**Background**

Farm workers who pick, plant and lift crates stoop for hours and end the day with sore backs. Growers want a powered lumbar assist suit: worn like a harness, it helps the wearer straighten up and holds back the trunk on the way down. The arms still carry the load. The maker sells to farms through a catalogue and dealers, who must be able to fit it and replace worn parts.

**Goals**

- Rated assist force between trunk and legs 150 N, never above 250 N.
- Rated drive power 90 W. The assist keeps up with a wearer who straightens from a full stoop in 1 s.
- It follows a back bent by 45 degrees and hips bent by 100, and lets each leg step freely.
- Four hours on a charge, with one 2 s lift in every 10 s. The battery changes without tools.
- One press with a gloved hand stops the assist, even if the software or the connection to the control fails. Without power the wearer moves freely.

**Constraints**

- At most 3 kg as worn.
- Hard parts on the back reach no more than 110 mm behind the wearer and are no wider than 300 mm, for work between rows and under low branches.
- Adjustable for wearers 1.55 to 1.80 m tall, with waists of 820 to 1,050 mm.
- IP55: rain, dust and wet crops.
- 1,000 suits a year. This is a middle-priced product: cost matters, but not ahead of safety or weight.
- The maker has a machine shop, a sewing room, an assembly line and a small print room. Its regular suppliers cover sheet metal, castings, plastic and rubber mouldings, gear cutting, heat treatment, springs, coatings, cut textiles and assembled electronics.

The designer's answer:

**What 150 N does for a back**

A pull that runs about 120 mm behind the joints of the spine gives 150 N x 0.12 m = 18 N m of help. A full stoop lengthens that line by roughly 210 mm, an estimate to be tried on wearers. Straightening smoothly in 1 s then peaks near 0.4 m/s. The structure must stand 250 N.

**One pull instead of two hip drives**

Motors at both hips with rigid thigh links are the obvious choice. They need two gearboxes and must line up with the wearer's hips. My winch weighs about 0.70 kg, so a second drive of that weight would take the suit from 2.64 to 3.3 kg, over the limit.

I use one motor on the upper back. It winds a 30 mm belt that ends in a steel ring behind the waist. A second belt is folded through the ring and runs to both knees. The fold turns on a roller, so one leg can step forward while the other goes back. Webbing can only pull, so it never pushes the wearer down.

**A winch that lets go**

A worm gear would give the ratio in one stage, but it can lock and would trap a stooping wearer when power fails. Spur gears run backward. A single spur stage of 16:1 from a 16-tooth pinion needs about 258 teeth, or 155 mm at module 0.6, too big for the depth. Two stages fit: 16:73 at module 0.6 and 17:60 at module 0.8, together 16.1:1.

- **Motor:** a flat brushless type, 0.18 N m at 4,800 rpm, which is 90 W.
- **Drum torque:** 0.18 x 16.1 x 0.92 gives just over 2.66 N m, with 4 N m at the peak.
- **Pull:** the middle of the outermost layer lies at 17.5 mm when wound in and 13.6 mm when paid out. Rated torque gives 152 N and 196 N. At the peak the small roll could reach 294 N, so the controller limits the current to hold 250 N.
- **Speed:** 298 rpm gives 0.55 m/s on the full roll and 0.42 m/s on the small one. Straightening back and hips together peaks at 0.58 m/s, so the motor is wound to reach 4,800 x 0.58 / 0.42 = 6,600 rpm for that moment. It then needs 150 / 0.92 x 0.0136 / (16.1 x 0.92) = 0.15 N m.
- **Shaft:** 250 N acts about 20 mm beyond the drum's shoulder, where the shaft is 10 mm thick. That is 51 MPa in stainless 303.
- **Bearings:** the 6901 beside the drum takes 250 x 56 / 26.5 = 530 N from the belt, and the 608 in the lid 280 N.

The frame and lid are milled from 6061. At 1,000 a year a casting would still need its bearing seats bored. The gears are steel because the frame also takes the motor's heat.

**Keeping the box shallow**

The gear frame is 57 mm deep and the battery 53 mm. One behind the other they use up all 110 mm before any wall or padding. They therefore lie side by side: winch low in the middle and on the left, controller low on the right, battery above. The cover's crease is 84 mm from the base's back, and padding adds 13 mm.

Base and cover are injection moulded in PC-ABS, with walls of 2.2 and 2 mm and drafted flanks. Ribs run from the winch's two plinths to the walls and the battery's well. Two aluminium clamps hold the shoulder tabs, with screws that go through the back plate into the base, so the pull doesn't hang on that 1.5 mm plate.

**Past the waist and over the seat**

The belt has 345 mm of travel. On the upright wearer the ring is set 40 mm under the shell, which leaves 305 mm for the stoop. Back and hips bent together by 145 degrees, with the belt 120 mm from the joints, take 2.53 x 120 = 304 mm. At the end of the travel 0.8 of a wrap stays on the drum, and the anchor screw can bear the whole 250 N, which bends it by 210 MPa against a yield of 450. The ring must then pass the waist, so the guide there has a channel 96 mm wide. Its two acetal rollers share a 5 mm axle; a fixed bar would cost more pull and wear the webbing. A polypropylene slider carries the ring over the rollers and keeps it off the wearer. At the end of the travel the hip panels still reach 12 mm below its upper edge; off their edge it would drop, and catch there on its way up.

If the drum winds in too far, the ring, about 46 mm wide, meets the belt guide's 32 mm slot. The pull then closes inside the drive unit.

Cloth, foam and sheet polypropylene are die-cut, and webbing is cut from stock widths. Neither needs a costly tool. Ladder locks and folded spare webbing give the adjustment.

**Stopping, lowering and charge**

The large stop key is normally closed. With the key alone in the circuit, a shorted lead would hide a press, so a resistor sits in series with it on its board, and a comparator at the other end looks for that resistance. A press, a broken lead or a shorted one clears a latch that shuts the gate drivers without the processor. Only the small flush start key sets the latch again. There is no brake, so the drum runs free.

A stooping wearer drives the motor as a generator. An ideal diode keeps that current out of the cells. Above 27 V a 6.8 ohm resistor takes 27² / 6.8 = 107 W, and the gear lid is its heat sink.

The mean draw is about 12 W by estimate, so 50 Wh lasts 50 / 12 = 4.2 h. The pack has one rounder corner and fits one way only. Two quarter-turn latches hold it.

**Wet side, dry side and leads**

The belt brings water in. A hood encloses the drum and drains through the belt's slot, and a lip seal on the shaft protects the gears. The foam gasket between base and cover is squeezed from 2 to 1.4 mm. Screws through the base have bonded seals.

Battery and motor leads have plugs of different pitch, 5 and 3.96 mm, so they can't be swapped. Only the hand control's lead leaves the box, and it unplugs at an M8 socket. No wire crosses to the legs.

**Building and mending it**

The winch is built first. Shaft and lid are pressed home against a tube that backs the drum bearing's inner ring, and only then does the lip seal go in. The winch, boards and contacts are screwed into the base. The belt is fed through slot and window, anchored through a plugged hole in the hood and wound in before the cover closes.

All sewing is finished before the drive unit goes on. It comes off again after the lead's plug, the ring and six screws. A worn belt is changed by opening the ring, taking off cover and belt guide and undoing the anchor screw.

**Check against the brief**

- **150 N rated:** met at the drum, with 152 N at the least. Lip and rollers take about 8%, so some 140 N passes the waist near upright. There rated torque misses it, so the controller allows 150 / 0.92 x 0.0175 = 2.85 N m, which the drive's peak of 4 N m covers. With that it is met by calculation; to be tested on wearers.
- **250 N limit:** held by current control; to be tested. A software fault could exceed it, and there the limit is missed. A current trip outside the processor must clear the latch, at a lower value in lowering than in lifting; both are to be worked out. One value won't do: friction adds to the pull in lowering, and the current that lifts 150 N near upright would hold 2.85 / 0.92³ / 0.0136 = 269 N in a deep stoop.
- **90 W:** met, with 0.18 N m at 4,800 rpm.
- **Straightening in 1 s:** met by calculation for a stoop of 210 mm, 0.58 m/s at 6,600 rpm against 0.4; to be tested on wearers. From 145 degrees, 304 mm of belt peak at 0.4 x 304 / 210 = 0.58 m/s. At 6,600 rpm the small roll gives 0.42 x 6,600 / 4,800 = 0.58 m/s, which leaves no margin on an estimated travel, so it isn't shown. Torque and speed over the whole lift must be worked out, and the motor wound faster if they fall short; to be tested too.
- **Back 45, hips 100 degrees:** met one at a time, since the harness allows 50 and 110. Both at once take 304 mm of belt by calculation, and it has 305 mm. That margin is thin; to be tested on wearers. If it runs out, belt and hip panels must be longer.
- **Free stepping:** to be tested. Friction in the fold may split the pull 57:43.
- **Four hours:** 4.2 h by estimate, a thin margin; to be tested. At the rated 21.6 V x 6.2 A for all 2 s it would be 1.9 h, so the draw over a lift must be worked out first; above 12.5 W the pack needs cells of more capacity.
- **Battery without tools:** met, but it goes in from the wearer's side, so the suit must come off.
- **Stop and release:** the circuit provides for both, with a broken or a shorted lead too; to be tested with faults. A short across the key's own contacts would still hide a press, so it needs a second normally closed contact in series. The rotor's inertia, felt through 16.1:1, adds to the pull in a quick stoop, even without power; how much is to be worked out.
- **3 kg:** met, with 2.64 kg by my sum of the groups.
- **110 and 300 mm:** met by the drive box, with 97 mm and at most 270 mm. The hand control sits further out, at the side of the hip.
- **Fit:** met at the waist, where the belt closes at 740 to 1,170 mm. The cuffs go low enough for 1.80 m, 495 mm below the hips against a thigh of some 440, but the fit of the back at 1.55 and 1.80 m is to be tested. The knee cuffs cover only 380 to 470 mm, which shuts out heavy legs; there the fit is missed. The knee straps must be longer; how much is to be measured. A slim knee of some 350 mm lies below the range, and a loose cuff slips up under the pull, so whether the straps draw that tight is to be tested.
- **IP55:** to be tested.
- **1,000 a year:** the processes suit it, but whether machine shop and sewing room manage some 20 suits a week is to be worked out.
- **Price:** not costed; that must be done before release.
- **Dealers' repairs:** drive belt, rollers, boards and winch come out with screws. For worn sewn parts it isn't shown, and a way to change them must be laid down.

One more weak spot is the roller axle. With all 250 N in the middle of one roller, 51 mm between supports, it sees 250 x 51 / 4 / 12.3 = 260 MPa. It is hard drawn rod, since annealed 303 could bend.

The model that follows lacks the current trip, the second stop contact and the longer knee straps. Next:

1. Build stop circuit and trip, and try them with faults; no release before.
2. Try travel, speed, lift torque and charge on wearers; no release before.
3. Measure heavy legs, cut longer knee straps and try them on slim legs too; no release before.

design.py (build123d, millimetres) builds the pieces and their assembly, and ends with product, the parts list, where each made piece names the folder of its shop programs. Its other words: bodies: what moves as one, the first standing still; joins: how the copies of a body hold; joints: a tree, each at 0 in the pose drawn; after: joints that move first; holds_by: the pair that keeps a setting, or hand, or load; stops: copies that meet at the end of a range; couples: gears, screws, belts and cables; cables: drawn only; order: each copy with the way it comes from, and how far; show: about six seconds of the product at work; stands: false if it is held, hung or bolted down; mounted: what a wall, door or bench holds; comes_out: pulls right out; flexes: a piece that bends as the hinge; slings: cloth or cord fast to two bodies; bends: pressed aside as the other moves; yearly: how many are made in a year; spec: the ratings, loads, sizes and flows of such a product; drives: what moves each axis; tools: tool points with their payload. Part 1 of 4:

FILE: design.py
"""Powered lumbar assist suit: one motor on the upper back winds a belt that runs behind the hips to both knees."""

import functools
import math

from build123d import *


LEFT, RIGHT = -1, 1
SIDES = (LEFT, RIGHT)

# Drive unit. Its own frame: x across the back, y up from its lower edge, z out from the wearer.
UNIT_Z = 660
WALL, COVER_WALL = 2.2, 2
SHELL = [(106, 0, 26), (117, 22, 26), (121, 103, 60), (133, 144, 60), (135, 209, 14), (84, 250, 24)]  # right half of the rim: x, y, radius
CROWN = [(97, 11, 22), (96, 239, 34)]  # right half of the crown's foot
RIM_Z, RIM_TILT = 31, 4
BRIM, BRIM_ACROSS, SKIRT_DRAFT = 23, 1000, 3  # the brim's height above the rim, and the radius of its camber
CROWN_SLOPE, CROWN_EDGE, BRIM_EDGE = 33, 4.5, 3
ROOF = [(0, 61), (99, 84), (250, 68)]  # y, z: lower edge, crease, upper edge
ROOF_ACROSS, ROOF_SAGS, CREASE = 1200, (0.5, 1.5), 12
BASE_INSET, BASE_DRAFT, BASE_EDGE = 10, 8, 5
GRIP, GRIP_DEPTH = (56, 8), 5  # the recess in the cover's top edge
LIP, LIP_HEIGHT, LIP_PLAY = 1.3, 3.5, 0.4
GASKET_T, GASKET_SQUEEZE, GASKET_WIDTH, GROOVE_WALL = 2, 0.6, 4.5, (1.2, 0.8)  # GROOVE_WALL: width and height of the ridge inside the gasket
DRAFT, ROOT = 1, 0.6  # ROOT: the radius at the foot of bosses and ribs
COVER_SCREWS = [(0, 228, 40), *((side * x, y, z) for side in SIDES for x, y, z in ((95, 34, 37), (102, 118, 27), (112, 192, 21.5)))]  # z: where the base's well meets the cover's boss
LUMBAR_SCREWS = [(side * 18, 18) for side in SIDES]
CLAMP_Y, CLAMP, CLAMP_T, CLAMP_CORNER, CLAMP_PITCH, CLEAR_M4 = 222, (42, 14), 2, 3, 22, 4.5  # the plate that screws a shoulder tab to the base
SWITCH_Y, SWITCH_Z, SWITCH_D = 62, 15, 12  # power switch
LEAD_X, LEAD_Z, LEAD_D = 56, 17, 12  # the socket for the hand control's lead
O_RING, SEALED = (11.5, 1.5), 1.15  # under switch and socket, and its height as squeezed
COVER_WASHER, FRAME_WASHER = (3.1, 6.4, 1), (4.6, 9, 1)  # bonded seals under the screws that pass the base
PILOT, SMALL_PILOT = 2.3, 1.7  # for 2.9 and 2.2 thread-forming screws
BATTERY, BATTERY_AT, WELL_DEPTH, BATTERY_KEY = (82, 63, 53), (22, 173), 55, 13  # six 18650 cells lie three wide and two deep between the finger notches and the contacts
WELL_PLAY, WELL_LEAD_IN, DRAIN = 0.2, 0.8, (32, 12, 1.2)  # DRAIN: place, width and depth of a groove in the well's lower wall
BATTERY_PAD, BATTERY_PAD_WIDTH = (60, 22), 4  # a closed frame round the blades
CONTACT_Z, CONTACT_SCREW, CONTACT_BODY, CONTACT_FLANGE = WELL_DEPTH + 8, 19, (22, 10), (30, 18)
LATCH_X, LATCH_D, LATCH_SEAT, LATCH_T, LATCH_FLAT, LATCH_TURN = 49, 30, 4.5, 3, 7, 90  # LATCH_X: from the battery's middle, at both of its ends
LATCH_RAMP, STOP_PIN, STOP_AT = (5, 1.5), (3, 1.4), (10.5, 135)  # length and rise; diameter and height; radius and angle
DETENT, DETENT_AT = (2, 0.3, 60), (5.5, 45)  # a pip's diameter, height and flank; radius and angle
DISC, DISC_LAND, DISCS = (4.2, 8, 0.2), 0.2, 6  # each latch's disc springs, DIN 2093 C 8, stacked in series
STACK_FITTED, STACK_PRESS = 2, 0.2  # the stack's fitted height, and how far it is drawn into the latch
BOARD_T, BOARD_Z = 1.6, 10
SOCKETS = {"battery": (-12, 43), "switch": (13, 43), "phases": (-23, 7), "halls": (-24, -26), "sensor": (24, -17), "encoder": (24, -31), "control": (-2.6, -42.5), "resistor": (-14.5, -44.5)}  # on the controller
SENSOR_SOCKET, ENCODER_SOCKET, CONTROL_SOCKET = (0, -8), (7, 0), (4, 0)
CONTROLLER, CONTROLLER_AT = (56, 98), (59, 81)
SENSOR, SENSOR_AT = (34, 26), (-84, 180)
ENCODER, ENCODER_SCREW, ENCODER_GAP = (22, 38), 14.5, 3
RESISTOR, RESISTOR_SPAN, RESISTOR_LUG = (27, 14, 14), 51, 2  # the brake resistor, type HS25: its body, its length over the terminals, and its lugs' thickness
RESISTOR_HOLES = [(side * 9.15, side * 9.9) for side in SIDES]
CUT_OUT, CUT_OUT_FLANGE, CUT_OUT_PITCH, CUT_OUT_TAB = (16, 12), (31, 7, 0.5), 24, (5, 20)  # its thermal cut-out, type KSD301; CUT_OUT_TAB: a terminal's place and height
CONTROLLER_HOLES = [(u * (CONTROLLER[0] / 2 - 4), v * (CONTROLLER[1] / 2 - 4)) for u in SIDES for v in SIDES]
SENSOR_HOLES = [(u * (SENSOR[0] / 2 - 4), 0) for u in SIDES]

# Gear train: 16:73 and 17:60, 16.1
MOTOR_TEETH, PINION_TEETH = 16, 17
FIRST_MODULE, FIRST_TEETH, FIRST_SHIFT = 0.6, 73, 0.4  # the profile shift is added to the pinion and taken off the wheel
OUTPUT_MODULE, OUTPUT_TEETH = 0.8, 60
BACKLASH = 0.06  # off each wheel and pinion
AXES_Z, DRUM_Y = 34, 54
LAY_AT = OUTPUT_MODULE * (PINION_TEETH + OUTPUT_TEETH) / 2  # up from the drum's axis
MOTOR_AT = LAY_AT + FIRST_MODULE * (MOTOR_TEETH + FIRST_TEETH) / 2
# Stations along the shafts, from the spine
SEAL_FACE, FRAME_FACE, MOTOR_FLOOR, FRAME_FLOOR, FRAME_TOP, LID_PLATE, LID_STEP, LID_FACE = -21, -26, -29.5, -32.5, -52.5, -55, -58, -61
FIRST_SPAN, OUTPUT_SPAN, PINION_SPAN, LAY_TEETH = (-41.5, -35.5), (-51.5, -43.5), (-42.5, -33.5), (-52, -41.5)
HOOD_END, END_PLAY = 28, 0.1
FRAME_HALF = 28.5
FRAME = [(-FRAME_HALF, -FRAME_HALF, 2), (75.5, -FRAME_HALF, 2), (75.5, 16, 14), (50, FRAME_HALF, 20), (-FRAME_HALF, FRAME_HALF, 9)]
CHAMBERS = [(0, 26), (LAY_AT, 23.5), (MOTOR_AT, 15)]  # place and radius of the room for each gear
FLOOR_POCKET = (20.5, 35, 10, 3)  # it lightens the floor round the drum's bearing: radius, the angle of its ends, width and depth
LID_BOSS, LID_PAD = ([(-19, -17, 12), (end, -17, 6), (end, 17, 6), (-19, 17, 12)] for end in (LAY_AT + 11, 72))  # the boss holds the bearings, and the pad the brake resistor
RESISTOR_AT = (MOTOR_AT, 2)
HOOD_SCREWS = [(18, -24), (18, 24)]
LID_SCREWS = [*HOOD_SCREWS, (-23, 23), (59, -22)]
DOWELS = [(50, 22), (47, -24)]
FEET_ALONG, FEET_STATION, FEET_PITCH = (-23.5, 70.5), -39, 16  # each end of the frame stands on a plinth, with a peg between two screws
FRAME_FEET = [(along, FEET_STATION + side * FEET_PITCH / 2) for along in FEET_ALONG for side in SIDES]
FRAME_PEG, PEG_HOLE = (3.9, 3), (4, 4)  # diameter and length
TAP_DEPTH, DRILL_DEPTH = 8, 10.5
TIGHT = 0.01  # a bearing seat under its size, K7
SEAT_ROOT = 0.5  # the radius at the foot of a loaded shoulder
PINION_HUB, PINION_END, SET_SCREW, SHAFT_FLAT = 8.5, -29.3, 2.5, 1.5
DRUM_BEARING, LID_BEARING, LAY_BEARING, SEAL = (12, 24, 6), (8, 22, 7), (5, 16, 5), (12, 18, 4)  # 6901, 608, 625 and a lip seal
SHAFT_D, COLLAR_D, WHEEL_SEAT, MAGNET, MAGNET_POCKET, MAGNET_WINDOW, SEAL_BOSS = 10, 14, 8, (6, 2.5), 6.05, 16, 30
KEY, KEY_SEAT, KEYWAY, WHEEL_KEY, DRUM_KEY = 3, 1.8, 1.4, 6, 20  # DIN 6885: section, depth in shaft and hub, and lengths
MOTOR_D, MOTOR_LENGTH, MOTOR_SHAFT, MOTOR_PILOT, MOTOR_CIRCLE = 43, 27, 4, 16, 22  # the face of a 45 mm flat motor
MOTOR_SCREWS = [(MOTOR_CIRCLE / 2 * math.cos(math.radians(a)), MOTOR_CIRCLE / 2 * math.sin(math.radians(a))) for a in (0, 120, 240)]
HOOD_R, HOOD_WALL, GUARD_R, GUARD_LENGTH = 24.5, 2, 25.5, 29
WINDOW, WINDOW_AT, PLUG_D, SERVICE_ANGLE = (36, 11), 11, 8, 153  # the belt's way out of the hood; the plug over the anchor screw when the pocket faces it
DRUM_CORE, DRUM_FLANGE, DRUM_GAP, DRUM_SPAN = 22, 40, 32, (-20, 19)  # for 30 mm webbing
ANCHOR_R, POCKET_WIDTH, POCKET_FLOOR, POCKET_CORNER = 8.2, 8.6, 2, 2.2
PIN_D, ANCHOR, ANCHOR_HOLE, M3_INSERT, DRUM_SET_SCREW = 3, (4, 35), 4.1, 4, (4, 5)  # ANCHOR: the shoulder of the screw that holds the belt's eye
WRAPS, WIND_IN, PAY_OUT = 3, 145, 200  # as the suit hangs; the belt's travel each way from there, at whose end 0.8 of a wrap stays on the drum
EXIT_Y, EXIT_Z, EXIT_R, EXIT_SLOT, EXIT_NECK = 4.5, 41, 6, (32, 5), (38, 12.8)  # the rounded lip on which the belt runs; the slot and the guide's neck

# Harness. The suit's frame: the wearer faces +y, and the drive unit's back lies at y = 0.
CLOTH, LINING, FOAM, PLATE, SPACER_MESH = 1, 0.5, 6, 1.5, 3  # thicknesses
BELT_W, STRAP_W, WIDE_W, NARROW_W = 30, 25, 38, 20  # stock widths of webbing
EYE, EYE_R, LAP = 2.1, 1.55, 1.05  # webbing round a 3 mm bar: its middle from the bar's middle, its bend, and one layer on another
LOCK_BARS = (11, -1)  # a ladder lock's fixed and adjusting bar
LOCK_TAB, TAB_AT = 7, 14  # the thumb tab that nips the tail, and its middle from the adjusting bar
SEWN_EYE, HEM = 46, 22  # how far the end is turned back: at a fixed eye of 25 mm webbing, and at a free tail, where it is a grip and a stop
BUCKLE_BAR = 20
PAD_W = 60
SHOULDER = [(18, 928), (72, 1016, 40), (130, 1016, 25), (50, 772)]  # y, z, radius
SHOULDER_X = (88, 110, 146)  # rear end, top, front end
SHOULDER_LEAN, WEBBING_LEAN = 14, 10
TAPE, TAPE_LAP = 0.5, 6  # the binding of a shoulder pad: its thickness, and how far it covers each face
CHEST_Z, CHEST_TAIL = 890, 110  # chest strap and its buckle
BACK_FOAM = 10
WING_Z, WING_HEIGHTS, BINDING, WING_TAB = 726, (90, 72), 8, (14, 20)
WING = [(64, 0), (92, 0, 16), (132, 70, 80), (201, 96)]  # x, y from the back panel, radius
WAIST = [(128, 7, 25), (172, 45, 18), (172, 100, 36), (100, 160, 50), (50, 160)]  # right half, along the middle of the foam
WAIST_TOP, WAIST_BOTTOM = (560, 528, 516), (445, 447)  # from the spine outward
GUIDE_Z, GUIDE_FOOT, GUIDE_DECK, GUIDE_RISE, GUIDE_CHANNEL = 493, (232, 58), (168, 52), 34, 96
GUIDE_WALL = 1.8
GUIDE_SCREWS = [(x, y) for x in (-62, 62) for y in (-12, 12)]
CAP_SIZE, CAP_HEIGHT, CAP_BADGE = (164, 48), 6, (58, 20, 0.3)
ROLLER, ROLLER_RISE, AXLE = (12, 46.2), 12, (5, 108)  # diameter and length; ROLLER_RISE: out from the lumbar plate
CHANNEL_FLOOR, PIER = 5, (2.4, 12)  # the pier stands between the two rollers and bears their axle
REMOTE_SIZE, REMOTE_CORNER, REMOTE_HEIGHT, REMOTE_WALL, KEY_SIZE, KEY_CORNER, KEY_PROUD = 38, 8, 22, 2, 18, 5.5, 3
REMOTE_BOARD_Z, REMOTE_CABLE_Z, REMOTE_SCREW, REMOTE_WASHER, REMOTE_SEAL = 12, 8, 15, (2.7, 6, 0.5), (2.3, 5, 1)
START_D, START_OUT = 6, 16  # the start key lies flush in the corner that points forward
START_WALL, START_PLUNGER, START_GAP = 0.8, 4, 0.2  # its skirt and web, its plunger, and the room over its switch
RING_WIRE, RING_SIZE, RING_Z = 4, (42, 32), 509  # centre-line sizes; RING_Z: its upper bar, behind the waist guide
RING_ROLLER, SLIDER, SLIDER_BAR, SLIDER_SLOT = (7, 29), (64, 48), 3, (31, 2.2)  # SLIDER_BAR: above the slot through which the drive belt's eye passes
LEG_SPREAD, SLEEVE_SPREAD, KNEE_SPREAD = 20, 16, 6  # the buckles hang in line with their belts
LEG_Y, BUCKLE_Z = -12, 276
SLEEVE_W, SLEEVE_DEPTH, SLEEVE_LENGTH, SLEEVE_END = 56, 12, 118, (69, 302)
SLEEVE_SEAM = 22  # the width of the ply that is sewn on the hip panel
LEG_LAP = (105, 150)  # below the ring: where the leg belts are box-stitched to the fold, inside the sleeves
HIP_PAD, HIP_PAD_AT = (80, 106), (42, 409)
HIP_HOLES = [(30, 23), (54, -25), (78, 23)]  # down from the hip pad's top, and across
SIDE_LOCK_Z, BRACE_LOCK_Z = 286, 664
# Spare webbing, folded in three under a keeper: it lets the cuffs down by 225 mm, to 495 below the hips, and the ring up by a further 110
LEG_TAIL, SIDE_TAIL, BRACE_TAIL = 140, 100, 130
HANK_FOOT, HANK_SHORT, KEEPER_W, KEEPER_AT = 24, 14, 15, 48  # from the adjusting bar to the lower fold; from the upper fold to the hem; the keeper's width, and its place under the upper fold
KNEE_X, KNEE_HEIGHT, KNEE_ARCH = 108, 140, 14
KNEE = [(62, 52, 50), (62, -30, 24), (34, -58, 24)]  # right half, from the front
YOKE_TOP, YOKE_SPREAD, YOKE_LAP = 150, 34, 38
STOOP_Z, HIP_Z = 525, 345  # where the lumbar plate and the side straps bend


def sin(angle):
    return math.sin(math.radians(angle))


def cos(angle):
    return math.cos(math.radians(angle))


def tan(angle):
    return math.tan(math.radians(angle))


def both(half):
    """An outline or path from its right half."""
    return [*half, *((-x, *rest) for x, *rest in reversed(half))]


def oblong(width, height, radius, x=0, y=0):
    return [(x + u * width / 2, y + v * height / 2, radius) for u, v in ((1, -1), (1, 1), (-1, 1), (-1, -1))]


def inset(corners, depth, least=0.5):
    """The counter-clockwise outline that lies depth inside this one."""
    points, moved = [complex(*c[:2]) for c in corners], []
    for k, (point, corner) in enumerate(zip(points, corners)):
        before, after = point - points[k - 1], points[(k + 1) % len(points)] - point
        before, after = before / abs(before), after / abs(after)
        point += depth * 1j * (before + after) / (1 + (after / before).real)
        moved.append((point.real, point.imag, max(corner[2] - math.copysign(1, (after / before).imag) * depth, least) if corner[2] else 0))
    return moved


def rounded(corners):
    """A face from corners (x, y, radius)."""
    points, marks, edges = [Vector(c[:2]) for c in corners], [], []
    for k, (point, corner) in enumerate(zip(points, corners)):
        back, on = (points[k - 1] - point).normalized(), (points[(k + 1) % len(points)] - point).normalized()
        half, radius = back.get_angle(on) / 2, corner[2]
        marks.append([point + back * (radius / tan(half)), point + (back + on).normalized() * (radius / sin(half) - radius), point + on * (radius / tan(half))])
    for before, mark, corner in zip(marks[-1:] + marks, marks, corners):
        if (mark[0] - before[2]).length > 1e-6:
            edges.append(Edge.make_line(before[2], mark[0]))
        if corner[2]:
            edges.append(Edge.make_three_point_arc(*mark))
    face = Face(Wire(edges))
    return face if face.normal_at().Z > 0 else -face


def level(z):
    return Plane.XY.offset(z)


def tapered(*sections):
    """A solid with straight flanks through outlines, each given as (plane, corners)."""
    return Solid.make_loft([(plane * rounded(corners)).outer_wire() for plane, corners in sections], ruled=True)


def drafted(corners, start, end, angle=DRAFT):
    """An outline drawn from z = start to end, narrowing on the way."""
    return tapered((level(start), corners), (level(end), inset(corners, abs(end - start) * tan(angle))))


def peg(x, y, d, start, end, angle=DRAFT / 2):
    """A boss or cored hole of diameter d at z = start, narrowing toward end."""
    plane = Plane((x, y, start), z_dir=(0, 0, end - start))
    return Solid.make_cone(d / 2, d / 2 - abs(end - start) * tan(angle), abs(end - start), plane) if angle else Solid.make_cylinder(d / 2, abs(end - start), plane)


def parted(faces, point, way):
    """What lies before and what lies beyond a line across flat faces."""
    halves = [Face.make_rect(4000, 4000, Plane(point + way * reach, way, (0, 0, 1))) for reach in (-2000, 2000)]
    return [[part for face in faces for part in Compound(face.intersect(half) or []).faces()] for half in halves]


class Band:
    """Cloth, foam or webbing of thickness t that follows corners (x, y, z, bend radius), lift above that line.
    It is cut flat along +X; place stands it in the suit, and folds lists (middle, across, angle, radius) in the flat."""

    def __init__(self, corners, normal, t, lift=0.0):
        corners = [tuple(c) for c in corners]
        points = [Vector(c[:3]) for c in corners]
        ways = [(b - a).normalized() for a, b in zip(points, points[1:])]
        normal = (Vector(normal) - ways[0] * ways[0].dot(Vector(normal))).normalized()
        self.t, self.folds = t, []
        self.place = at = Plane(points[0] + normal * (lift - t / 2), ways[0], normal).location
        self.frames = [at]
        for corner, point, before, after in zip(corners[1:], points[1:], ways, ways[1:]):
            flat = Plane(at)
            spot = flat.to_local_coords(point)
            way = flat.to_local_coords(flat.origin + after)
            across = Vector(way.X - 1, way.Y).normalized()
            across *= math.copysign(1, across.X)
            angle = math.atan2(way.Z, way.dot(across))
            radius = corner[3] - lift * math.copysign(1, angle)
            run = radius * abs(angle) / 2 - corner[3] * math.tan(abs(angle) / 2)
            self.folds.append((Vector(spot.X, spot.Y) + across * run, across, math.degrees(angle), radius))
            at = at * self.turn(self.folds[-1])
            self.frames.append(at)
        self.length = Plane(at).to_local_coords(points[-1]).X

    def hinge(self, fold):
        """Where a fold starts, how long it is in the flat, and its axis."""
        middle, across, angle, radius = fold
        run = radius * math.radians(abs(angle))
        start = middle - across * (run / 2)
        return start, run, Axis(start + Vector(0, 0, self.t / 2 + math.copysign(radius, angle)), across.cross(Vector(0, 0, 1)))

    def turn(self, fold, share=1.0):
        _, run, axis = self.hinge(fold)
        return Pos(axis.position) * Location((0, 0, 0), axis.direction, fold[2] * share) * Pos(-axis.position - fold[1] * (run * share))

    def cut(self, outline, holes=()):
        """Its pattern: corners (x, y, radius), and holes (x, y, diameter) or further outlines."""
        self.outline, self.holes = outline, holes
        return self

    def flat(self, point, run):
        """Where a point over one of its straight runs lies in the pattern."""
        return tuple(Plane(self.frames[run]).to_local_coords(point))[:2]

    def strip(self, width, holes=()):
        """Webbing of one width."""
        return self.even([(0, width / 2, 0), (self.length, width / 2, 0)], holes)

    def even(self, edge, holes=()):
        """A pattern that is symmetric about its centre line, from one edge."""
        return self.cut([*((x, -y, r) for x, y, r in edge), *reversed(edge)], holes)

    def paired(self, half, holes=()):
        """A pattern that is symmetric about its middle, from its far half."""
        return self.cut([(x + self.length / 2, y, r) for x, y, r in both(half)], [(x + self.length / 2, y, d) for x, y, d in holes])

    def pattern(self):
        with BuildSketch() as flat:
            add(rounded(self.outline))
            for hole in self.holes:
                if isinstance(hole, list):
                    add(rounded(hole), mode=Mode.SUBTRACT)
                else:
                    with Locations(hole[:2]):
                        Circle(hole[2] / 2, mode=Mode.SUBTRACT)
        return flat.faces()

    def bent(self, zone, fold):
        """A face of the pattern that lies in a fold, wrapped round the fold's axis."""
        start, run, axis = self.hinge(fold)
        rims = [[((p - start).dot(fold[1]), (p - start).dot(axis.direction)) for p in e.positions([k / 40 for k in range(41)])] for e in zone.edges()]
        count = max(6, round(run / 6), round(abs(fold[2]) / 12))
        sections, spans = [], []
        for k in range(count + 1):
            u = min(max(run * k / count, 1e-6), run - 1e-6)
            hits = [a[1] + (b[1] - a[1]) * (u - a[0]) / (b[0] - a[0]) for rim in rims for a, b in zip(rim, rim[1:]) if (a[0] - u) * (b[0] - u) <= 0 and a[0] != b[0]]
            low, high = (start + fold[1] * (run * k / count) + axis.direction * v for v in (min(hits), max(hits)))
            up = Vector(0, 0, self.t)
            sections.append(Wire.make_polygon([low, high, high + up, low + up]).moved(self.turn(fold, k / count)))
            spans.append((round(min(hits), 4), round(max(hits), 4)))
        if len(set(spans)) == 1:
            return Solid.revolve(Face(sections[0]), abs(fold[2]), axis if fold[2] > 0 else axis.reverse())
        return Solid.make_loft(sections)

    def build(self):
        rest, at, solids = self.pattern(), Location(), []
        for fold in self.folds:
            start, run, _ = self.hinge(fold)
            flats, rest = parted(rest, start, fold[1])
            zones, rest = parted(rest, start + fold[1] * run, fold[1])
            solids += [Solid.extrude(face, (0, 0, self.t)).moved(at) for face in flats] + [self.bent(zone, fold).moved(at) for zone in zones]
            at = at * self.turn(fold)
        solids += [Solid.extrude(face, (0, 0, self.t)).moved(at) for face in rest]
        with BuildPart() as band:
            add(solids[0].fuse(*solids[1:], tol=1e-3) if self.folds else solids[0])
        return band.part


def panel(t, outline, holes=(), y=0, z=0):
    """A flat piece that stands across the back with its wearer's side at y; its pattern's x runs across and its y up from z."""
    return Band([(0, y - t / 2, z), (1, y - t / 2, z)], (0, -1, 0), t).cut(outline, holes)


def across(place):
    """The place of a symmetric piece on the other side of the suit."""
    plane = Plane(place)
    return Plane(*(Vector(-v.X, v.Y, v.Z) for v in (plane.origin, plane.x_dir, plane.z_dir))).location


def pair(place):
    """The left and the right place, from the right one."""
    return [across(place), place]


def outward(side, way):
    return side * way.X, way.Y, way.Z


def handed(corners, side):
    return [(side * x, *rest) for x, *rest in corners]


def within(plane, corners):
    """Corners that are given in a plane's own frame, in the suit's."""
    return [(*plane.from_local_coords(c[:3]), *c[3:]) for c in corners]


def fitting(point, way, normal):
    """The frame of a buckle or lock on a strap that runs through point: x along way, z off the strap."""
    return Plane(Vector(point) + Vector(normal).normalized() * EYE, way, normal)


def eye(frame, bar, way, tail=SEWN_EYE, gap=EYE):
    """Corners of webbing that comes from the side way (+1 or -1 along x), goes round the bar at x = bar and lies back on itself."""
    bend = EYE_R + gap - EYE
    return within(frame, [(bar - way * gap, 0, -gap, bend), (bar - way * gap, 0, gap, bend), (bar + way * 2, 0, gap, 2), (bar + way * 7.5, 0, LAP - gap, 2), (bar + way * tail, 0, LAP - gap)])


def hemmed(corners, normal, length=HEM):
    """The same run of webbing, with its end turned back on the side of this normal."""
    end = Vector(corners[-1][:3])
    return [*corners[:-1], *eye(fitting(end, end - Vector(corners[-2][:3]), normal), 0, -1, length)]


def hank(corners, normal, tail):
    """The same run of webbing, with a tail of that length folded down and up again, and hemmed."""
    for length in (tail - HANK_FOOT, tail - HANK_FOOT - HANK_SHORT, HEM):
        corners = hemmed(corners, normal, length)
    return corners


def splayed(corners, way, angle):
    """The same folds, for webbing that crosses them at this angle and so drifts along way."""
    points, run, moved = [Vector(corner[:3]) for corner in corners], 0, []
    for before, point, corner in zip(points[:1] + points, points, corners):
        run += (point - before).length
        moved.append((*point + Vector(way) * (run * tan(angle)), *corner[3:]))
    return moved


def beside(path, *offsets, z=0):
    """Corners that run beside a path (x, y, radius), each side of it so far to its right."""
    points = [complex(*corner[:2]) for corner in path]
    ways = [(b - a) / abs(b - a) for a, b in zip(points, points[1:])]
    corners = [(points[0] - 1j * ways[0] * offsets[0],)]
    for corner, point, before, after, near, far in zip(path[1:], points[1:], ways, ways[1:], offsets, offsets[1:]):
        turn = (after / before).imag
        corners.append((point + (far * before - near * after) / turn, corner[2] + math.copysign(1, turn) * (near + far) / 2))
    corners.append((points[-1] - 1j * ways[-1] * offsets[-1],))
    return [(point.real, point.imag, z, *radius) for point, *radius in corners]


def onto(point, way, normal, plane):
    """Where a strap meets a plane, and the way in which it runs on when it is folded into that plane."""
    corner = point + way * ((plane.origin - point).dot(plane.z_dir) / way.dot(plane.z_dir))
    return corner, way.rotate(Axis((0, 0, 0), normal.cross(plane.z_dir)), normal.get_angle(plane.z_dir))


# ---------------------------------------------------------------- upper harness
UNIT = Plane((0, 0, UNIT_Z), (1, 0, 0), (0, -1, 0))
UP, BEHIND = Vector(0, 0, 1), Vector(0, -1, 0)
FACE = (FOAM + CLOTH) / 2  # from the middle of a pad's foam to the middle of its cloth
SKIN = FACE + CLOTH  # and to the middle of a strap that is sewn on it
PAD_SKIN, INNER_FACE = SKIN + CLOTH, -(FOAM + LINING) / 2  # to a strap that is sewn on a shoulder's webbing, and to the lining
PANEL_Y = PLATE + CLOTH
BATTERY_WINDOW = oblong(2 * LATCH_X + LATCH_D + 4, BATTERY[1] + 3, 4, *BATTERY_AT)


def side_band(t, lift):
    """It starts at its free end."""
    return Band([(x, y + PANEL_Y + CLOTH + SPACER_MESH / 2, WING_Z, *r) for x, y, *r in WING[::-1]], BEHIND, t, lift)


wing = side_band(SPACER_MESH, 0)
wing.even([(0, WING_HEIGHTS[1] / 2, 16), (wing.length, WING_HEIGHTS[0] / 2, 4)])
binding = side_band(CLOTH, (SPACER_MESH + CLOTH) / 2)
binding.even([(0, WING_HEIGHTS[1] / 2, 16), (binding.length, WING_HEIGHTS[0] / 2, 3), (binding.length, WING_HEIGHTS[0] / 2 - BINDING, 3), (BINDING, WING_HEIGHTS[1] / 2 - BINDING, 8),
              (BINDING, WING_TAB[1] / 2, 1), (BINDING + WING_TAB[0], WING_TAB[1] / 2, 2)])


def shoulder_layer(side, t, lift):
    """One layer of a shoulder pad, cut to curve outward over the shoulder."""
    band = Band([(0, *corner) for corner in SHOULDER], BEHIND, t, lift)
    stations = zip((0, band.folds[0][0].X + 10, band.length), SHOULDER_X, (12, 200, 20))
    edge = [(s, -side * x, radius) for s, x, radius in stations]
    return band.cut([*((s, x - PAD_W / 2, r) for s, x, r in edge), *((s, x + PAD_W / 2, r) for s, x, r in reversed(edge))])


shoulder_foam, shoulder_face, shoulder_lining = ({side: shoulder_layer(side, t, lift) for side in SIDES} for t, lift in ((FOAM, 0), (CLOTH, FACE), (LINING, INNER_FACE)))


@functools.cache
def make_shoulder_binding(side):
    """Tape that is folded round the pad's edge, and sewn through face, foam and lining."""
    pad, tape = (shoulder_layer(side, FOAM + CLOTH + LINING + 2 * more, (CLOTH - LINING) / 2) for more in (0, TAPE))
    tape.cut(inset(pad.outline, -TAPE), [inset(pad.outline, TAPE_LAP)])
    with BuildPart() as bound:
        add(tape.place * tape.build())
        add(pad.place * pad.build(), mode=Mode.SUBTRACT)
    return bound.part


def pad_plane(end, toward, x, outward):
    """The plane of straps on an end of the right shoulder pad: x runs up the pad, z outward."""
    way = (Vector(0, *toward[:2]) - Vector(0, *end)).normalized()
    normal = Vector(0, way.Z, -way.Y) * outward
    return Plane(Vector(x, *end) + normal * PAD_SKIN, way, normal)


PAD_REAR = pad_plane(SHOULDER[0], SHOULDER[1], SHOULDER_X[0], -1)
PAD_FRONT = pad_plane(SHOULDER[3], SHOULDER[2], SHOULDER_X[2], 1)
SHOULDER_WAY = PAD_REAR.x_dir * cos(SHOULDER_LEAN) + Vector(sin(SHOULDER_LEAN), 0, 0)
SHOULDER_LOCK = fitting(PAD_REAR.origin + SHOULDER_WAY * 16, -SHOULDER_WAY, PAD_REAR.z_dir)


def over_pad(lift, run):
    """A layer of the shoulder strap, up the pad and over its top."""
    corner, way = onto(PAD_REAR.origin + PAD_REAR.z_dir * lift, SHOULDER_WAY, PAD_REAR.z_dir, level(SHOULDER[1][1] + PAD_SKIN + lift))
    return [(*corner, SHOULDER[1][2] + PAD_SKIN + lift), (*corner + way * run,)]


def down_panel(lift):
    """A layer of the shoulder tab, from the lock down onto the back panel: its corners, and the frame of its clamp."""
    corner, way = onto(PAD_REAR.origin + PAD_REAR.z_dir * lift, -SHOULDER_WAY, PAD_REAR.z_dir, Plane((0, PANEL_Y + CLOTH / 2 + LAP - lift, 0), z_dir=BEHIND))
    clamp = corner + way * ((UNIT_Z + CLAMP_Y - corner.Z) / way.Z)
    return [(*corner, 10 + lift), (*clamp + way * 12,)], Plane(clamp - BEHIND * (CLOTH / 2), way.cross(BEHIND), -BEHIND)


STRAP_CLAMP = down_panel(0)[1]
CLAMP_HOLES = [(side * CLAMP_PITCH / 2, 0) for side in SIDES]
CLAMP_SCREWS = {side: [(side * point.X, point.Z - UNIT_Z) for point in map(STRAP_CLAMP.from_local_coords, CLAMP_HOLES)] for side in SIDES}
STRAP_SCREWS = [*CLAMP_SCREWS[LEFT], *CLAMP_SCREWS[RIGHT]]


def shoulder_loop(side):
    """Folded double through the lock's fixed bar and sewn; both layers are screwed to the base, which so hangs on the shoulders without the back plate."""
    band = Band(handed([*down_panel(0)[0][::-1], *eye(SHOULDER_LOCK, LOCK_BARS[0], 1)[:-1], *down_panel(LAP)[0]], side), BEHIND, CLOTH)
    return band.strip(WIDE_W, [(*band.flat((x, 0, UNIT_Z + y), run), CLEAR_M4) for run in (0, -1) for x, y in CLAMP_SCREWS[side]])


def pad_webbing(side):
    """It runs the whole length of the pad and takes the pull; shoulder strap, chest strap and brace are box-stitched on it."""
    band = Band(handed(splayed([(SHOULDER_X[0], *corner) for corner in SHOULDER], (1, 0, 0), WEBBING_LEAN), side), PAD_REAR.z_dir, CLOTH, SKIN)
    return band.even([(x, STRAP_W / 2, 0) for x in (2 * TAPE_LAP, band.length - 2 * TAPE_LAP)])


def adjusting_strap(side):
    """Sewn on the webbing up to the crown of the pad; its tail lies back over it, where a hand reaches it."""
    return Band(handed(hemmed([*over_pad(0, 32)[::-1], *eye(SHOULDER_LOCK, LOCK_BARS[1], -1)[:-1], *over_pad(LAP, 56)], -UP), side), UP, CLOTH).strip(WIDE_W)


shoulder_tab, shoulder_webbing, shoulder_strap = ({side: webbing(side) for side in SIDES} for webbing in (shoulder_loop, pad_webbing, adjusting_strap))
TOP_SCREW, ACCESS_D = COVER_SCREWS[0][:2], 10  # a driver reaches the cover's top screw through plate, panel, pad and lining
BACK_TOP = [(106, 140, 30), (106, 212, 20), (88, 244, 12)]
back_plate = panel(PLATE, both([(50, 4, 4), (54, -12, 6), (104, -10, 16), (120, 2, 7), (106, 18, 8), (86, 24, 8), (88, 112, 30), *BACK_TOP]),
                   [*(handed([(60, -6, 3), (102, -4, 8), (111, 2, 3), (103, 11, 4), (58, 9, 3)], side) for side in SIDES), BATTERY_WINDOW, oblong(112, 88, 12, 0, 82),
                    (*TOP_SCREW, ACCESS_D), *((x, y, CLEAR_M4) for x, y in (*LUMBAR_SCREWS, *STRAP_SCREWS))], PLATE, UNIT_Z)
back_panel = panel(CLOTH, both([(46, 32, 4), (52, 21, 4), (85, 21, 4), (88, 112, 30), *BACK_TOP]), [BATTERY_WINDOW, (*TOP_SCREW, ACCESS_D), *((x, y, CLEAR_M4) for x, y in STRAP_SCREWS)], PANEL_Y, UNIT_Z)


def padding(outline, screws, *windows):
    """Foam and its lining, with wells in which the screws' heads lie well below the wearer's back."""
    return [panel(t, outline, [*((x, y, ACCESS_D) for x, y in screws), *windows], PANEL_Y + rise, UNIT_Z) for t, rise in ((BACK_FOAM, BACK_FOAM), (LINING, BACK_FOAM + LINING))]


back_pad, back_lining = padding(oblong(124, 134, 16, 0, 69), LUMBAR_SCREWS, oblong(36, 90, 16, 0, 78))  # it leaves the spine free
upper_pad, upper_lining = padding(both([(108, 207, 6), (108, 224, 10), (90, 244, 10)]), [*STRAP_SCREWS, TOP_SCREW])  # battery and latches lie sunk between the two pads
LOOP_AT = PAD_REAR.origin - PAD_REAR.z_dir * (PAD_SKIN + FACE + LINING + TAPE) - Vector(SHOULDER_X[0], 0, 0)
hanging_loop = Band([LOOP_AT, LOOP_AT + Vector(1, 0, 0)], PAD_REAR.z_dir, CLOTH).cut(both([(34, -22, 40), (58, 16, 12), (80, 20, 2), (80, 32, 2), (50, 27, 16), (29, -13, 34)]))
CHEST_BUCKLE = fitting(PAD_FRONT.origin + PAD_FRONT.x_dir * (CHEST_Z - SHOULDER[3][1]) - Vector(SHOULDER_X[2], 0, 0), (1, 0, 0), PAD_FRONT.z_dir)
chest_strap = Band(hemmed([*within(CHEST_BUCKLE, [(SHOULDER_X[2] + 8, 0, -EYE)]), *eye(CHEST_BUCKLE, BUCKLE_BAR, 1, CHEST_TAIL)], PAD_FRONT.z_dir), PAD_FRONT.z_dir, CLOTH).strip(NARROW_W)

# ---------------------------------------------------------------- waist
LUMBAR_Y = 2 * PLATE
GUIDE = Plane((0, PLATE, GUIDE_Z), (1, 0, 0), BEHIND)
lumbar_plate = panel(PLATE, both([(104, 470, 8), (104, 512, 20), (46, 580, 90), (50, 640, 50), (66, 662, 12), (44, 688, 10)]),
                     [*((x, UNIT_Z + y, CLEAR_M4) for x, y in LUMBAR_SCREWS), *((x, GUIDE_Z + y, 3.8) for x, y in GUIDE_SCREWS)], LUMBAR_Y)


def waist_layer(t, lift):
    """Its holes let a driver reach the waist guide's screws."""
    band = Band([(x, y, 0, *r) for x, y, *r in both(WAIST[::-1])[::-1]], (0, 1, 0), t, lift)
    end = band.length / 2
    half = [(110, WAIST_BOTTOM[0], 100), (200, WAIST_BOTTOM[1], 100), (end, WAIST_BOTTOM[1], 16), (end, WAIST_TOP[2], 16), (250, WAIST_TOP[2], 100), (135, WAIST_TOP[1], 100), (64, WAIST_TOP[0], 60)]
    return band.paired(half, [(x, GUIDE_Z + y, ACCESS_D) for x, y in GUIDE_SCREWS])


waist_face, waist_foam, waist_lining = waist_layer(CLOTH, FACE), waist_layer(FOAM, 0), waist_layer(LINING, INNER_FACE)
WAIST_BUCKLE = fitting((0, WAIST[-1][1] + SKIN, (WAIST_TOP[2] + WAIST_BOTTOM[1]) / 2), (1, 0, 0), (0, 1, 0))
WAIST_SEAM = tuple(a + (b - a) * 0.2 for a, b in zip(WAIST[2][:2], WAIST[3][:2]))
# Each strap is sewn on the belt's slanted side and locks in its half of the buckle; with 220 mm of tail on each, the belt closes at 740 to 1170 mm
waist_strap = Band(hemmed([*beside([WAIST_SEAM, *WAIST[3:]], SKIN, SKIN, z=WAIST_BUCKLE.origin.Z)[:-1], *eye(WAIST_BUCKLE, BUCKLE_BAR, 1)[:-1],
                           *beside([(WAIST[2][0], 58), *WAIST[2:]], *[SKIN + LAP] * 3, z=WAIST_BUCKLE.origin.Z)[-2::-1]], (1, 0, 0)), (1, 1, 0), CLOTH).strip(WIDE_W)

FLANK_WAY = (Vector(WAIST[1][:2]) - Vector(WAIST[0][:2])).normalized()
FLANK = Plane((Vector(WAIST[0][:2]) + Vector(WAIST[1][:2])) / 2 + FLANK_WAY.cross(UP) * SKIN, FLANK_WAY, FLANK_WAY.cross(UP))  # the belt's right rear corner: y is up
TAB_Z, REMOTE_AT = 484, 50
pull_tab = Band(within(FLANK, [(-20, TAB_Z, 0), (REMOTE_AT + REMOTE_SCREW + 6, TAB_Z, 0)]), FLANK.z_dir, CLOTH)
pull_tab.even([(0, 23, 4), (22, 23, 20), (56, 11, 30), (pull_tab.length, 11, 8)], [(20 + REMOTE_AT + side * REMOTE_SCREW, 0, 3) for side in SIDES])
REMOTE = Plane(FLANK.from_local_coords((REMOTE_AT, TAB_Z, CLOTH / 2)), FLANK_WAY + UP, FLANK.z_dir)

BRACE_TILT, BRACE_LEAN = 17, 11
BRACE_FOOT = FLANK.from_local_coords((0, WAIST_TOP[1] + 4, 0))
GUSSET_WAY, GUSSET_NORMAL = UP * cos(BRACE_TILT) - FLANK.z_dir * sin(BRACE_TILT), FLANK.z_dir * cos(BRACE_TILT) + UP * sin(BRACE_TILT)
brace_gusset = Band([BRACE_FOOT - UP * 25, (*BRACE_FOOT, 10), BRACE_FOOT + GUSSET_WAY * 40], FLANK.z_dir, CLOTH)
brace_gusset.even([(0, 22, 3), (32, 22, 20), (brace_gusset.length, 19, 4)])
BRACE_START, BRACE_RISE = BRACE_FOOT + GUSSET_NORMAL * CLOTH - FLANK_WAY * 4, GUSSET_WAY * cos(BRACE_LEAN) + FLANK_WAY * sin(BRACE_LEAN)
BRACE_TWIST, BRACE_WAY = onto(BRACE_START, BRACE_RISE, GUSSET_NORMAL, Plane((0, PAD_FRONT.origin.Y - 4, 0), z_dir=BEHIND))
BRACE_LOCK = fitting(BRACE_TWIST + BRACE_WAY * (BRACE_LOCK_Z - BRACE_TWIST.Z), BRACE_WAY, BEHIND)
BRACE_BEND, BRACE_TOP = onto(BRACE_TWIST, BRACE_WAY, BEHIND, Plane(PAD_FRONT.origin, z_dir=-PAD_FRONT.z_dir))
TAIL_TWIST, TAIL_WAY = onto(BRACE_TWIST + BEHIND * LAP, -BRACE_WAY, BEHIND, Plane(BRACE_START + GUSSET_NORMAL * LAP, z_dir=GUSSET_NORMAL))
BRACE_RUN = hemmed([(*BRACE_START,), (*BRACE_TWIST, 10), *eye(BRACE_LOCK, LOCK_BARS[1], -1)[:-1], (*TAIL_TWIST, 10 - LAP), (*TAIL_TWIST + TAIL_WAY * (BRACE_TAIL - BRACE_LOCK_Z + TAIL_TWIST.Z),)], GUSSET_NORMAL)
lower_brace = {side: Band(handed(BRACE_RUN, side), outward(side, GUSSET_NORMAL), CLOTH).strip(STRAP_W) for side in SIDES}  # its tail goes back under the lock's tab
upper_brace = {side: Band(handed([(*BRACE_BEND + BRACE_TOP * 76,), (*BRACE_BEND, 20), *eye(BRACE_LOCK, LOCK_BARS[0], 1)], side), PAD_FRONT.z_dir, CLOTH).strip(STRAP_W) for side in SIDES}

# ---------------------------------------------------------------- hips
HIP_PANEL_Y = LEG_Y + 4
HIP_X = WAIST[1][0] + FOAM / 2 + CLOTH  # the waist belt's outside


def hip_cloth(side):
    band = Band([(0, 1.5 * PLATE, 468), (0, 1.5 * PLATE, 438, 20), (0, HIP_PANEL_Y, 404, 30), (0, HIP_PANEL_Y, 299)], BEHIND, PLATE)
    return band.cut([(s, side * x, r) for s, x, r in ((0, 1, 3), (band.length, 4, 6), (band.length, 98, 14), (70, 106, 150), (0, 94, 10))])


hip_panel = {side: hip_cloth(side) for side in SIDES}
hip_pad = Band([(HIP_X + SPACER_MESH / 2, HIP_PAD_AT[0], HIP_PAD_AT[1] + way * HIP_PAD[1] / 2) for way in (1, -1)], (1, 0, 0), SPACER_MESH)
hip_pad.even([(0, HIP_PAD[0] / 2 - 6, 14), (hip_pad.length, HIP_PAD[0] / 2 + 4, 38)], [(x, y, 7) for x, y in HIP_HOLES])
HIP_STRAP_Y = HIP_PANEL_Y + (PLATE + CLOTH) / 2
hip_strap = Band([(x, y, 0, *r) for x, y, *r in both([(HIP_X - CLOTH / 2, 66), (HIP_X - CLOTH / 2, 14, 22), (136, HIP_STRAP_Y, 30)])[::-1]], (-1, 0, 0), CLOTH)
hip_strap.paired([(90, 336, 100), (186, 364, 100), (hip_strap.length / 2, 368, 6), (hip_strap.length / 2, 416, 6), (176, 414, 100), (84, 366, 100)])

# Each sleeve is sewn on its hip panel along its outer side and is open toward the spine
# The leg belts slide in them and can't leave the seat; the ring passes between their seams, under the cross strap
SLEEVE_WAY = Vector(-sin(SLEEVE_SPREAD), 0, cos(SLEEVE_SPREAD))
SLEEVE = Plane(Vector(SLEEVE_END[0], HIP_PANEL_Y - (PLATE + CLOTH) / 2, SLEEVE_END[1]) + SLEEVE_WAY * (SLEEVE_LENGTH / 2), SLEEVE_WAY.cross(BEHIND), BEHIND)
RIVET = SLEEVE.from_local_coords((0, 0, SLEEVE_DEPTH))
sleeve = Band(within(SLEEVE, [(SLEEVE_W / 2 - SLEEVE_SEAM, 0, 0), *((SLEEVE_W / 2, 0, z, 2.8) for z in (0, SLEEVE_DEPTH)), (-SLEEVE_W / 2, 0, SLEEVE_DEPTH)]), BEHIND, CLOTH)
sleeve.strip(SLEEVE_LENGTH, [(*sleeve.flat(RIVET, -1), 3)])
CROSS_Y = RIVET.Y - CLOTH / 2
cross_strap = panel(CLOTH, oblong(2 * RIVET.X + 22, STRAP_W, 0), [(side * RIVET.X, 0, 3) for side in SIDES], CROSS_Y, RIVET.Z)

# ---------------------------------------------------------------- belts
RING_EYE, FOLD_EYE = RING_WIRE / 2 + 0.6, RING_ROLLER[0] / 2 + 0.6
SLIDER_Y = PLATE - ROLLER_RISE - (ROLLER[0] + PLATE) / 2
RING = Plane((0, SLIDER_Y - (PLATE + CLOTH) / 2 - FOLD_EYE, RING_Z), UP, BEHIND)
BELT_BEND = Vector(0, RING.origin.Y + RING_EYE, RING_Z + 16)
WRAP = CLOTH + 0.1
TAIL_R = (DRUM_CORE + WRAP) / 2
ROLL_START = TAIL_R + WRAP
ROLL_R = ROLL_START + WRAP * WRAPS  # the outermost layer's middle
LEAVE_ANGLE = 12
LEAVE = (0, DRUM_Y - ROLL_R * sin(LEAVE_ANGLE), AXES_Z + ROLL_R * cos(LEAVE_ANGLE))
TAIL, TAIL_STEP, PIN_EYE = 28, 72, ANCHOR[0] / 2 + 0.6  # the eye's sewn lap lies on the core from the angle TAIL on, for three steps


def spiral():
    """The belt's lap, its eye on the anchor screw, and its turns round the drum, a quarter at a time."""
    turned_by = lambda angle, out, on: (out * cos(angle) - on * sin(angle), out * sin(angle) + on * cos(angle))
    sides = [(90 * k, ROLL_START + WRAP * min(k, 4 * WRAPS - 1) / 4) for k in range(4 * WRAPS + 1)]
    corners = [turned_by(TAIL + 3 * TAIL_STEP, TAIL_R, 1), *((*turned_by(TAIL + k * TAIL_STEP, TAIL_R, TAIL_R * tan(TAIL_STEP / 2)), TAIL_R - 0.2) for k in (2, 1, 0)),
               ((TAIL_R - PIN_EYE * sin(TAIL)) / cos(TAIL), PIN_EYE, EYE_R), *((ANCHOR_R - PIN_EYE, way * PIN_EYE, PIN_EYE - 0.55) for way in (1, -1)), (ROLL_START, -PIN_EYE, EYE_R)]
    corners += [(*turned_by(angle, near, far), near - 0.4) for (angle, near), (_, far) in zip(sides, sides[1:])]
    return [(x, y, 0, *r) for x, y, *r in corners], 90 + LEAVE_ANGLE - sides[-1][0]


ROLL, DRUM_ANGLE = spiral()

GEARS = UNIT.location * Plane((0, DRUM_Y, AXES_Z), (0, 1, 0), (1, 0, 0)).location
SPOOL = GEARS * Rot(0, 0, DRUM_ANGLE)
LIP_AT = UNIT.from_local_coords((0, EXIT_Y, EXIT_Z - CLOTH / 2))
BELT_RISE, LAP_BEND = (LIP_AT - BELT_BEND).normalized(), BELT_BEND + BEHIND * LAP
EYE_SIDES, EYE_END = (SLIDER_Y + (PLATE + WRAP) / 2, RING.origin.Y - RING_EYE), RING_Z - RING_EYE
BELT_EYE = [(0, EYE_SIDES[0], RING_Z + 4, 4), (0, EYE_SIDES[0], EYE_END, EYE_R), (0, EYE_SIDES[1], EYE_END, RING_EYE - 0.55), (0, EYE_SIDES[1], RING_Z + 2, 2)]
# One length from the anchor screw to the ring, with a box-stitched eye at each end that laps 45 mm. Its first turn is drawn clear of the core
drive_belt = Band([*within(Plane(SPOOL), ROLL), (*LIP_AT, 6), (*BELT_BEND, 8), *BELT_EYE, (*LAP_BEND, 8), LAP_BEND + BELT_RISE * 45], Plane(SPOOL).x_dir, CLOTH).strip(BELT_W)

# The slider lies behind the ring, and the belt's eye is sewn round a bar of each. It carries the ring over the rollers and the hip panels, and spreads the 80 N of a deep stoop to 30 kPa.
# At the end of the travel its upper edge still lies on the panels, so that it has nothing to climb
ring_slider = panel(PLATE, both([(SLIDER[0] / 2, -SLIDER[1], 16), (SLIDER[0] / 2, -18, 14), (RING_SIZE[0] / 2, 0, 4)]),
                    [oblong(*SLIDER_SLOT, 0.5, 0, -SLIDER_BAR - SLIDER_SLOT[1] / 2)], SLIDER_Y + PLATE / 2, RING_Z + RING_WIRE / 2)

FOLD_Z = RING_Z - RING_SIZE[1]


def leg_point(drop, y):
    """On the way to the right knee, drop below the ring's lower bar."""
    return (drop + 2 * FOLD_EYE) * tan(LEG_SPREAD), y, FOLD_Z - drop


BUCKLE_WAY = Vector(-sin(LEG_SPREAD), 0, cos(LEG_SPREAD))
LEG_BUCKLE = fitting(Vector(leg_point(FOLD_Z - BUCKLE_Z, LEG_Y)) - BUCKLE_WAY * BUCKLE_BAR, BUCKLE_WAY, BEHIND)


def fold_arm(side):
    """From the roller on the ring's lower bar down into a sleeve."""
    y = RING.origin.Y - side * FOLD_EYE
    return handed([(*leg_point(-FOLD_EYE, y), FOLD_EYE - 0.55), (*leg_point(22, y), 8), (*leg_point(52, LEG_Y + CLOTH), 8), leg_point(LEG_LAP[1], LEG_Y + CLOTH)], side)


leg_fold = Band([*fold_arm(LEFT)[::-1], *fold_arm(RIGHT)], BEHIND, CLOTH).strip(STRAP_W)  # it runs over the roller, with no seam within 110 mm of it; the legs share the pull 57:43 at worst
leg_belt = Band(hank([leg_point(LEG_LAP[0], LEG_Y), *eye(LEG_BUCKLE, BUCKLE_BAR, 1, LEG_TAIL)], BEHIND, LEG_TAIL), BEHIND, CLOTH).strip(STRAP_W)  # its tail locks under the plug's tab
HANK_T = 4 * LAP + CLOTH
keeper = Band(both([(0.1, 0, HANK_T / 2), *((STRAP_W / 2 + 1.5, 0, way * HANK_T / 2, EYE_R) for way in (1, -1))]), UP, CLOTH).strip(KEEPER_W)  # a loop of elastic tape


def keepers(frame, x):
    """Left and right, round the strap and its folded tail at x from a buckle or lock."""
    return pair(Plane(frame.from_local_coords((x, 0, 1.5 * LAP - EYE)), frame.y_dir, frame.z_dir).location)


# ---------------------------------------------------------------- knees
KNEE_SKIN = (SPACER_MESH + CLOTH) / 2
KNEE_OUT = KNEE[0][0] + SPACER_MESH / 2
KNEE_AT = Vector(KNEE_X, LEG_Y + CLOTH + KNEE_SKIN - KNEE[2][1], KNEE_HEIGHT / 2 * cos(KNEE_SPREAD) + KNEE_OUT * sin(KNEE_SPREAD))
KNEES = [Pos(side * KNEE_AT.X, KNEE_AT.Y, KNEE_AT.Z) * Rot(0, -side * KNEE_SPREAD, 0) for side in SIDES]
KNEE_STRAP_Z = (KNEE_HEIGHT - WIDE_W) / 2


def knee_corner(share):
    """On the slanted side of a knee's section, from its side to its back."""
    return tuple(a + (b - a) * share for a, b in zip(KNEE[1][:2], KNEE[2][:2]))


def knee_path(half):
    return [(x, y, 0, *r) for x, y, *r in both(half)]


knee_pad = Band(knee_path([knee_corner(0.72), KNEE[1], KNEE[0]]), (1, -1, 0), SPACER_MESH)
KNEE_END, NOTCH = knee_pad.length / 2, KNEE_HEIGHT / 2 - WIDE_W - 2
knee_pad.paired([(KNEE_END, -KNEE_HEIGHT / 2, 4), (KNEE_END, -NOTCH, 4), (KNEE_END - 56, -NOTCH + 14, 18), (KNEE_END - 56, NOTCH - 14, 18), (KNEE_END, NOTCH, 4), (KNEE_END, KNEE_HEIGHT / 2, 4),
                 (80, KNEE_HEIGHT / 2, 60), (24, KNEE_HEIGHT / 2 + KNEE_ARCH, 120)])
KNEE_LOOP = Plane((10, KNEE[2][1] + KNEE_SKIN + LAP - EYE, 0), (1, 0, 0), BEHIND)
LOOP_BAR = 5
KNEE_BACK = [(KNEE[1][0], 0), *KNEE[1:], (0, KNEE[2][1])]
KNEE_FRONT = Vector(KNEE[0][0], KNEE[0][1] - KNEE[0][2] * (1 - tan(22.5)))  # where the strap's tail turns onto the front of the knee
KNEE_TAIL = [tuple(KNEE_FRONT + Vector(-1, 1).normalized() * 24)[:2], (*tuple(KNEE_FRONT)[:2], KNEE[0][2]), KNEE[1], (*KNEE[2][:2], 10), KNEE_BACK[-1]]
# The strap is sewn inside the pad, goes through the loop, and closes on itself and on the pad's loop face; its 150 mm tail lets the cuff out from 380 to 470 mm
knee_strap = Band([*handed(beside(KNEE_BACK, KNEE_SKIN, KNEE_SKIN, KNEE_SKIN + LAP)[:-1], LEFT), *eye(KNEE_LOOP, -LOOP_BAR, LEFT)[:-1],
                   *handed(beside(KNEE_TAIL, -KNEE_SKIN, -KNEE_SKIN - LAP, -KNEE_SKIN - LAP, KNEE_SKIN)[-2::-1], LEFT)], (-1, 0, 0), CLOTH).strip(WIDE_W)
# Folded double through the loop; both layers are sewn 55 mm along the inside of the pad
knee_tab = Band([*beside(KNEE_BACK, *[KNEE_SKIN + LAP] * 3)[:-1], *eye(KNEE_LOOP, LOOP_BAR, RIGHT)[:-1], *beside(KNEE_BACK, *[KNEE_SKIN] * 3)[-2::-1]], (1, 0, 0), CLOTH).strip(WIDE_W)
KNEE_STRAPS = [knee * Pos(0, 0, way * KNEE_STRAP_Z) * Rot(0, 90 - 90 * side, 0) for side, knee in zip(SIDES, KNEES) for way in (1, -1)]  # the tails lie on the inner side of each knee
YOKE_FOLD = splayed(eye(fitting((EYE * tan(YOKE_SPREAD), KNEE[2][1] - KNEE_SKIN, YOKE_TOP - EYE), UP, -BEHIND), 0, -1)[:-1], (-1, 0, 0), YOKE_SPREAD)


def yoke_arm(side, start, lift):
    """From the yoke's fold down and round the pad, to the side of the knee."""
    path = beside([(side * start[0], KNEE[2][1]), KNEE[2], KNEE[1], (KNEE[1][0], 10)], KNEE_SKIN - lift, KNEE_SKIN, KNEE_SKIN, z=start[2])
    return handed(splayed(path, -UP, 90 - YOKE_SPREAD), side)[1:]


# One length of webbing, folded to a V and box-stitched there to the buckle strap; the pull runs along its warp, and each arm is sewn 55 mm along the pad
yoke = Band([*yoke_arm(RIGHT, YOKE_FOLD[0], 0)[::-1], *YOKE_FOLD, *yoke_arm(LEFT, YOKE_FOLD[-1], LAP)], (1, 0, 0), CLOTH).strip(NARROW_W)
buckle_strap = Band([*within(LEG_BUCKLE, [(-BUCKLE_BAR - YOKE_LAP, 0, -EYE)]), *eye(LEG_BUCKLE, -BUCKLE_BAR, -1, YOKE_LAP)], BEHIND, CLOTH).strip(STRAP_W)

HANGER_FOOT, HANGER_BEND = (Plane(KNEES[1]).from_local_coords((KNEE_OUT + CLOTH / 2, -16, z)) for z in (KNEE_HEIGHT / 2 - 24, KNEE_HEIGHT / 2 + 10))
SIDE_BEND = Vector(HIP_X + SPACER_MESH + CLOTH / 2, HANGER_BEND.Y, HIP_PAD_AT[1] - HIP_PAD[1] / 2 - 4)
SIDE_WAY = (SIDE_BEND - HANGER_BEND).normalized()
SIDE_LOCK = fitting(HANGER_BEND + SIDE_WAY * (SIDE_LOCK_Z - HANGER_BEND.Z), -SIDE_WAY, (SIDE_WAY.Z, 0, -SIDE_WAY.X))
knee_hanger = Band([HANGER_FOOT, (*HANGER_BEND, 20), *eye(SIDE_LOCK, LOCK_BARS[0], 1)], (1, 0, 0), CLOTH)
knee_hanger.even([(0, 26, 4), (42, 34, 20), (112, STRAP_W / 2, 20), (knee_hanger.length, STRAP_W / 2, 0)])
side_strap = Band(hank([SIDE_BEND + UP * 50, (*SIDE_BEND, 20), *eye(SIDE_LOCK, LOCK_BARS[1], -1, SIDE_TAIL)], SIDE_LOCK.z_dir, SIDE_TAIL), (1, 0, 0), CLOTH).strip(STRAP_W)


# ---------------------------------------------------------------- shell
OUTLINE = both(SHELL)
SKIRT_IN = LIP + LIP_PLAY
SEATED = GASKET_T - GASKET_SQUEEZE
EXIT_MIDDLE = EXIT_Z - EXIT_SLOT[1] / 2


def rim(height):
    """The parting of base and cover, which leans toward the wearer at the top."""
    return Plane((0, 0, RIM_Z + height), (1, 0, 0), (0, sin(RIM_TILT), cos(RIM_TILT)))


def flats(shape, z):
    return [face for face in shape.faces().filter_by(Plane.XY) if abs(face.center().Z - z) < 1e-4]


def roots(shape, z):
    """The edges round the bosses and ribs that stand on the faces at this height."""
    return [edge for face in flats(shape, z) for wire in face.inner_wires() for edge in wire.edges()]


def creases(shape, above):
    """The sharp edges that lie more than above over the rim."""
    sides = {}
    for face in shape.faces():
        for edge in face.edges():
            sides.setdefault(edge, []).append(face)
    return [edge for edge, faces in sides.items() if len(faces) == 2 and rim(above).to_local_coords(edge @ 0.5).Z > 0 and faces[0].normal_at(edge @ 0.5).get_angle(faces[1].normal_at(edge @ 0.5)) > 20]
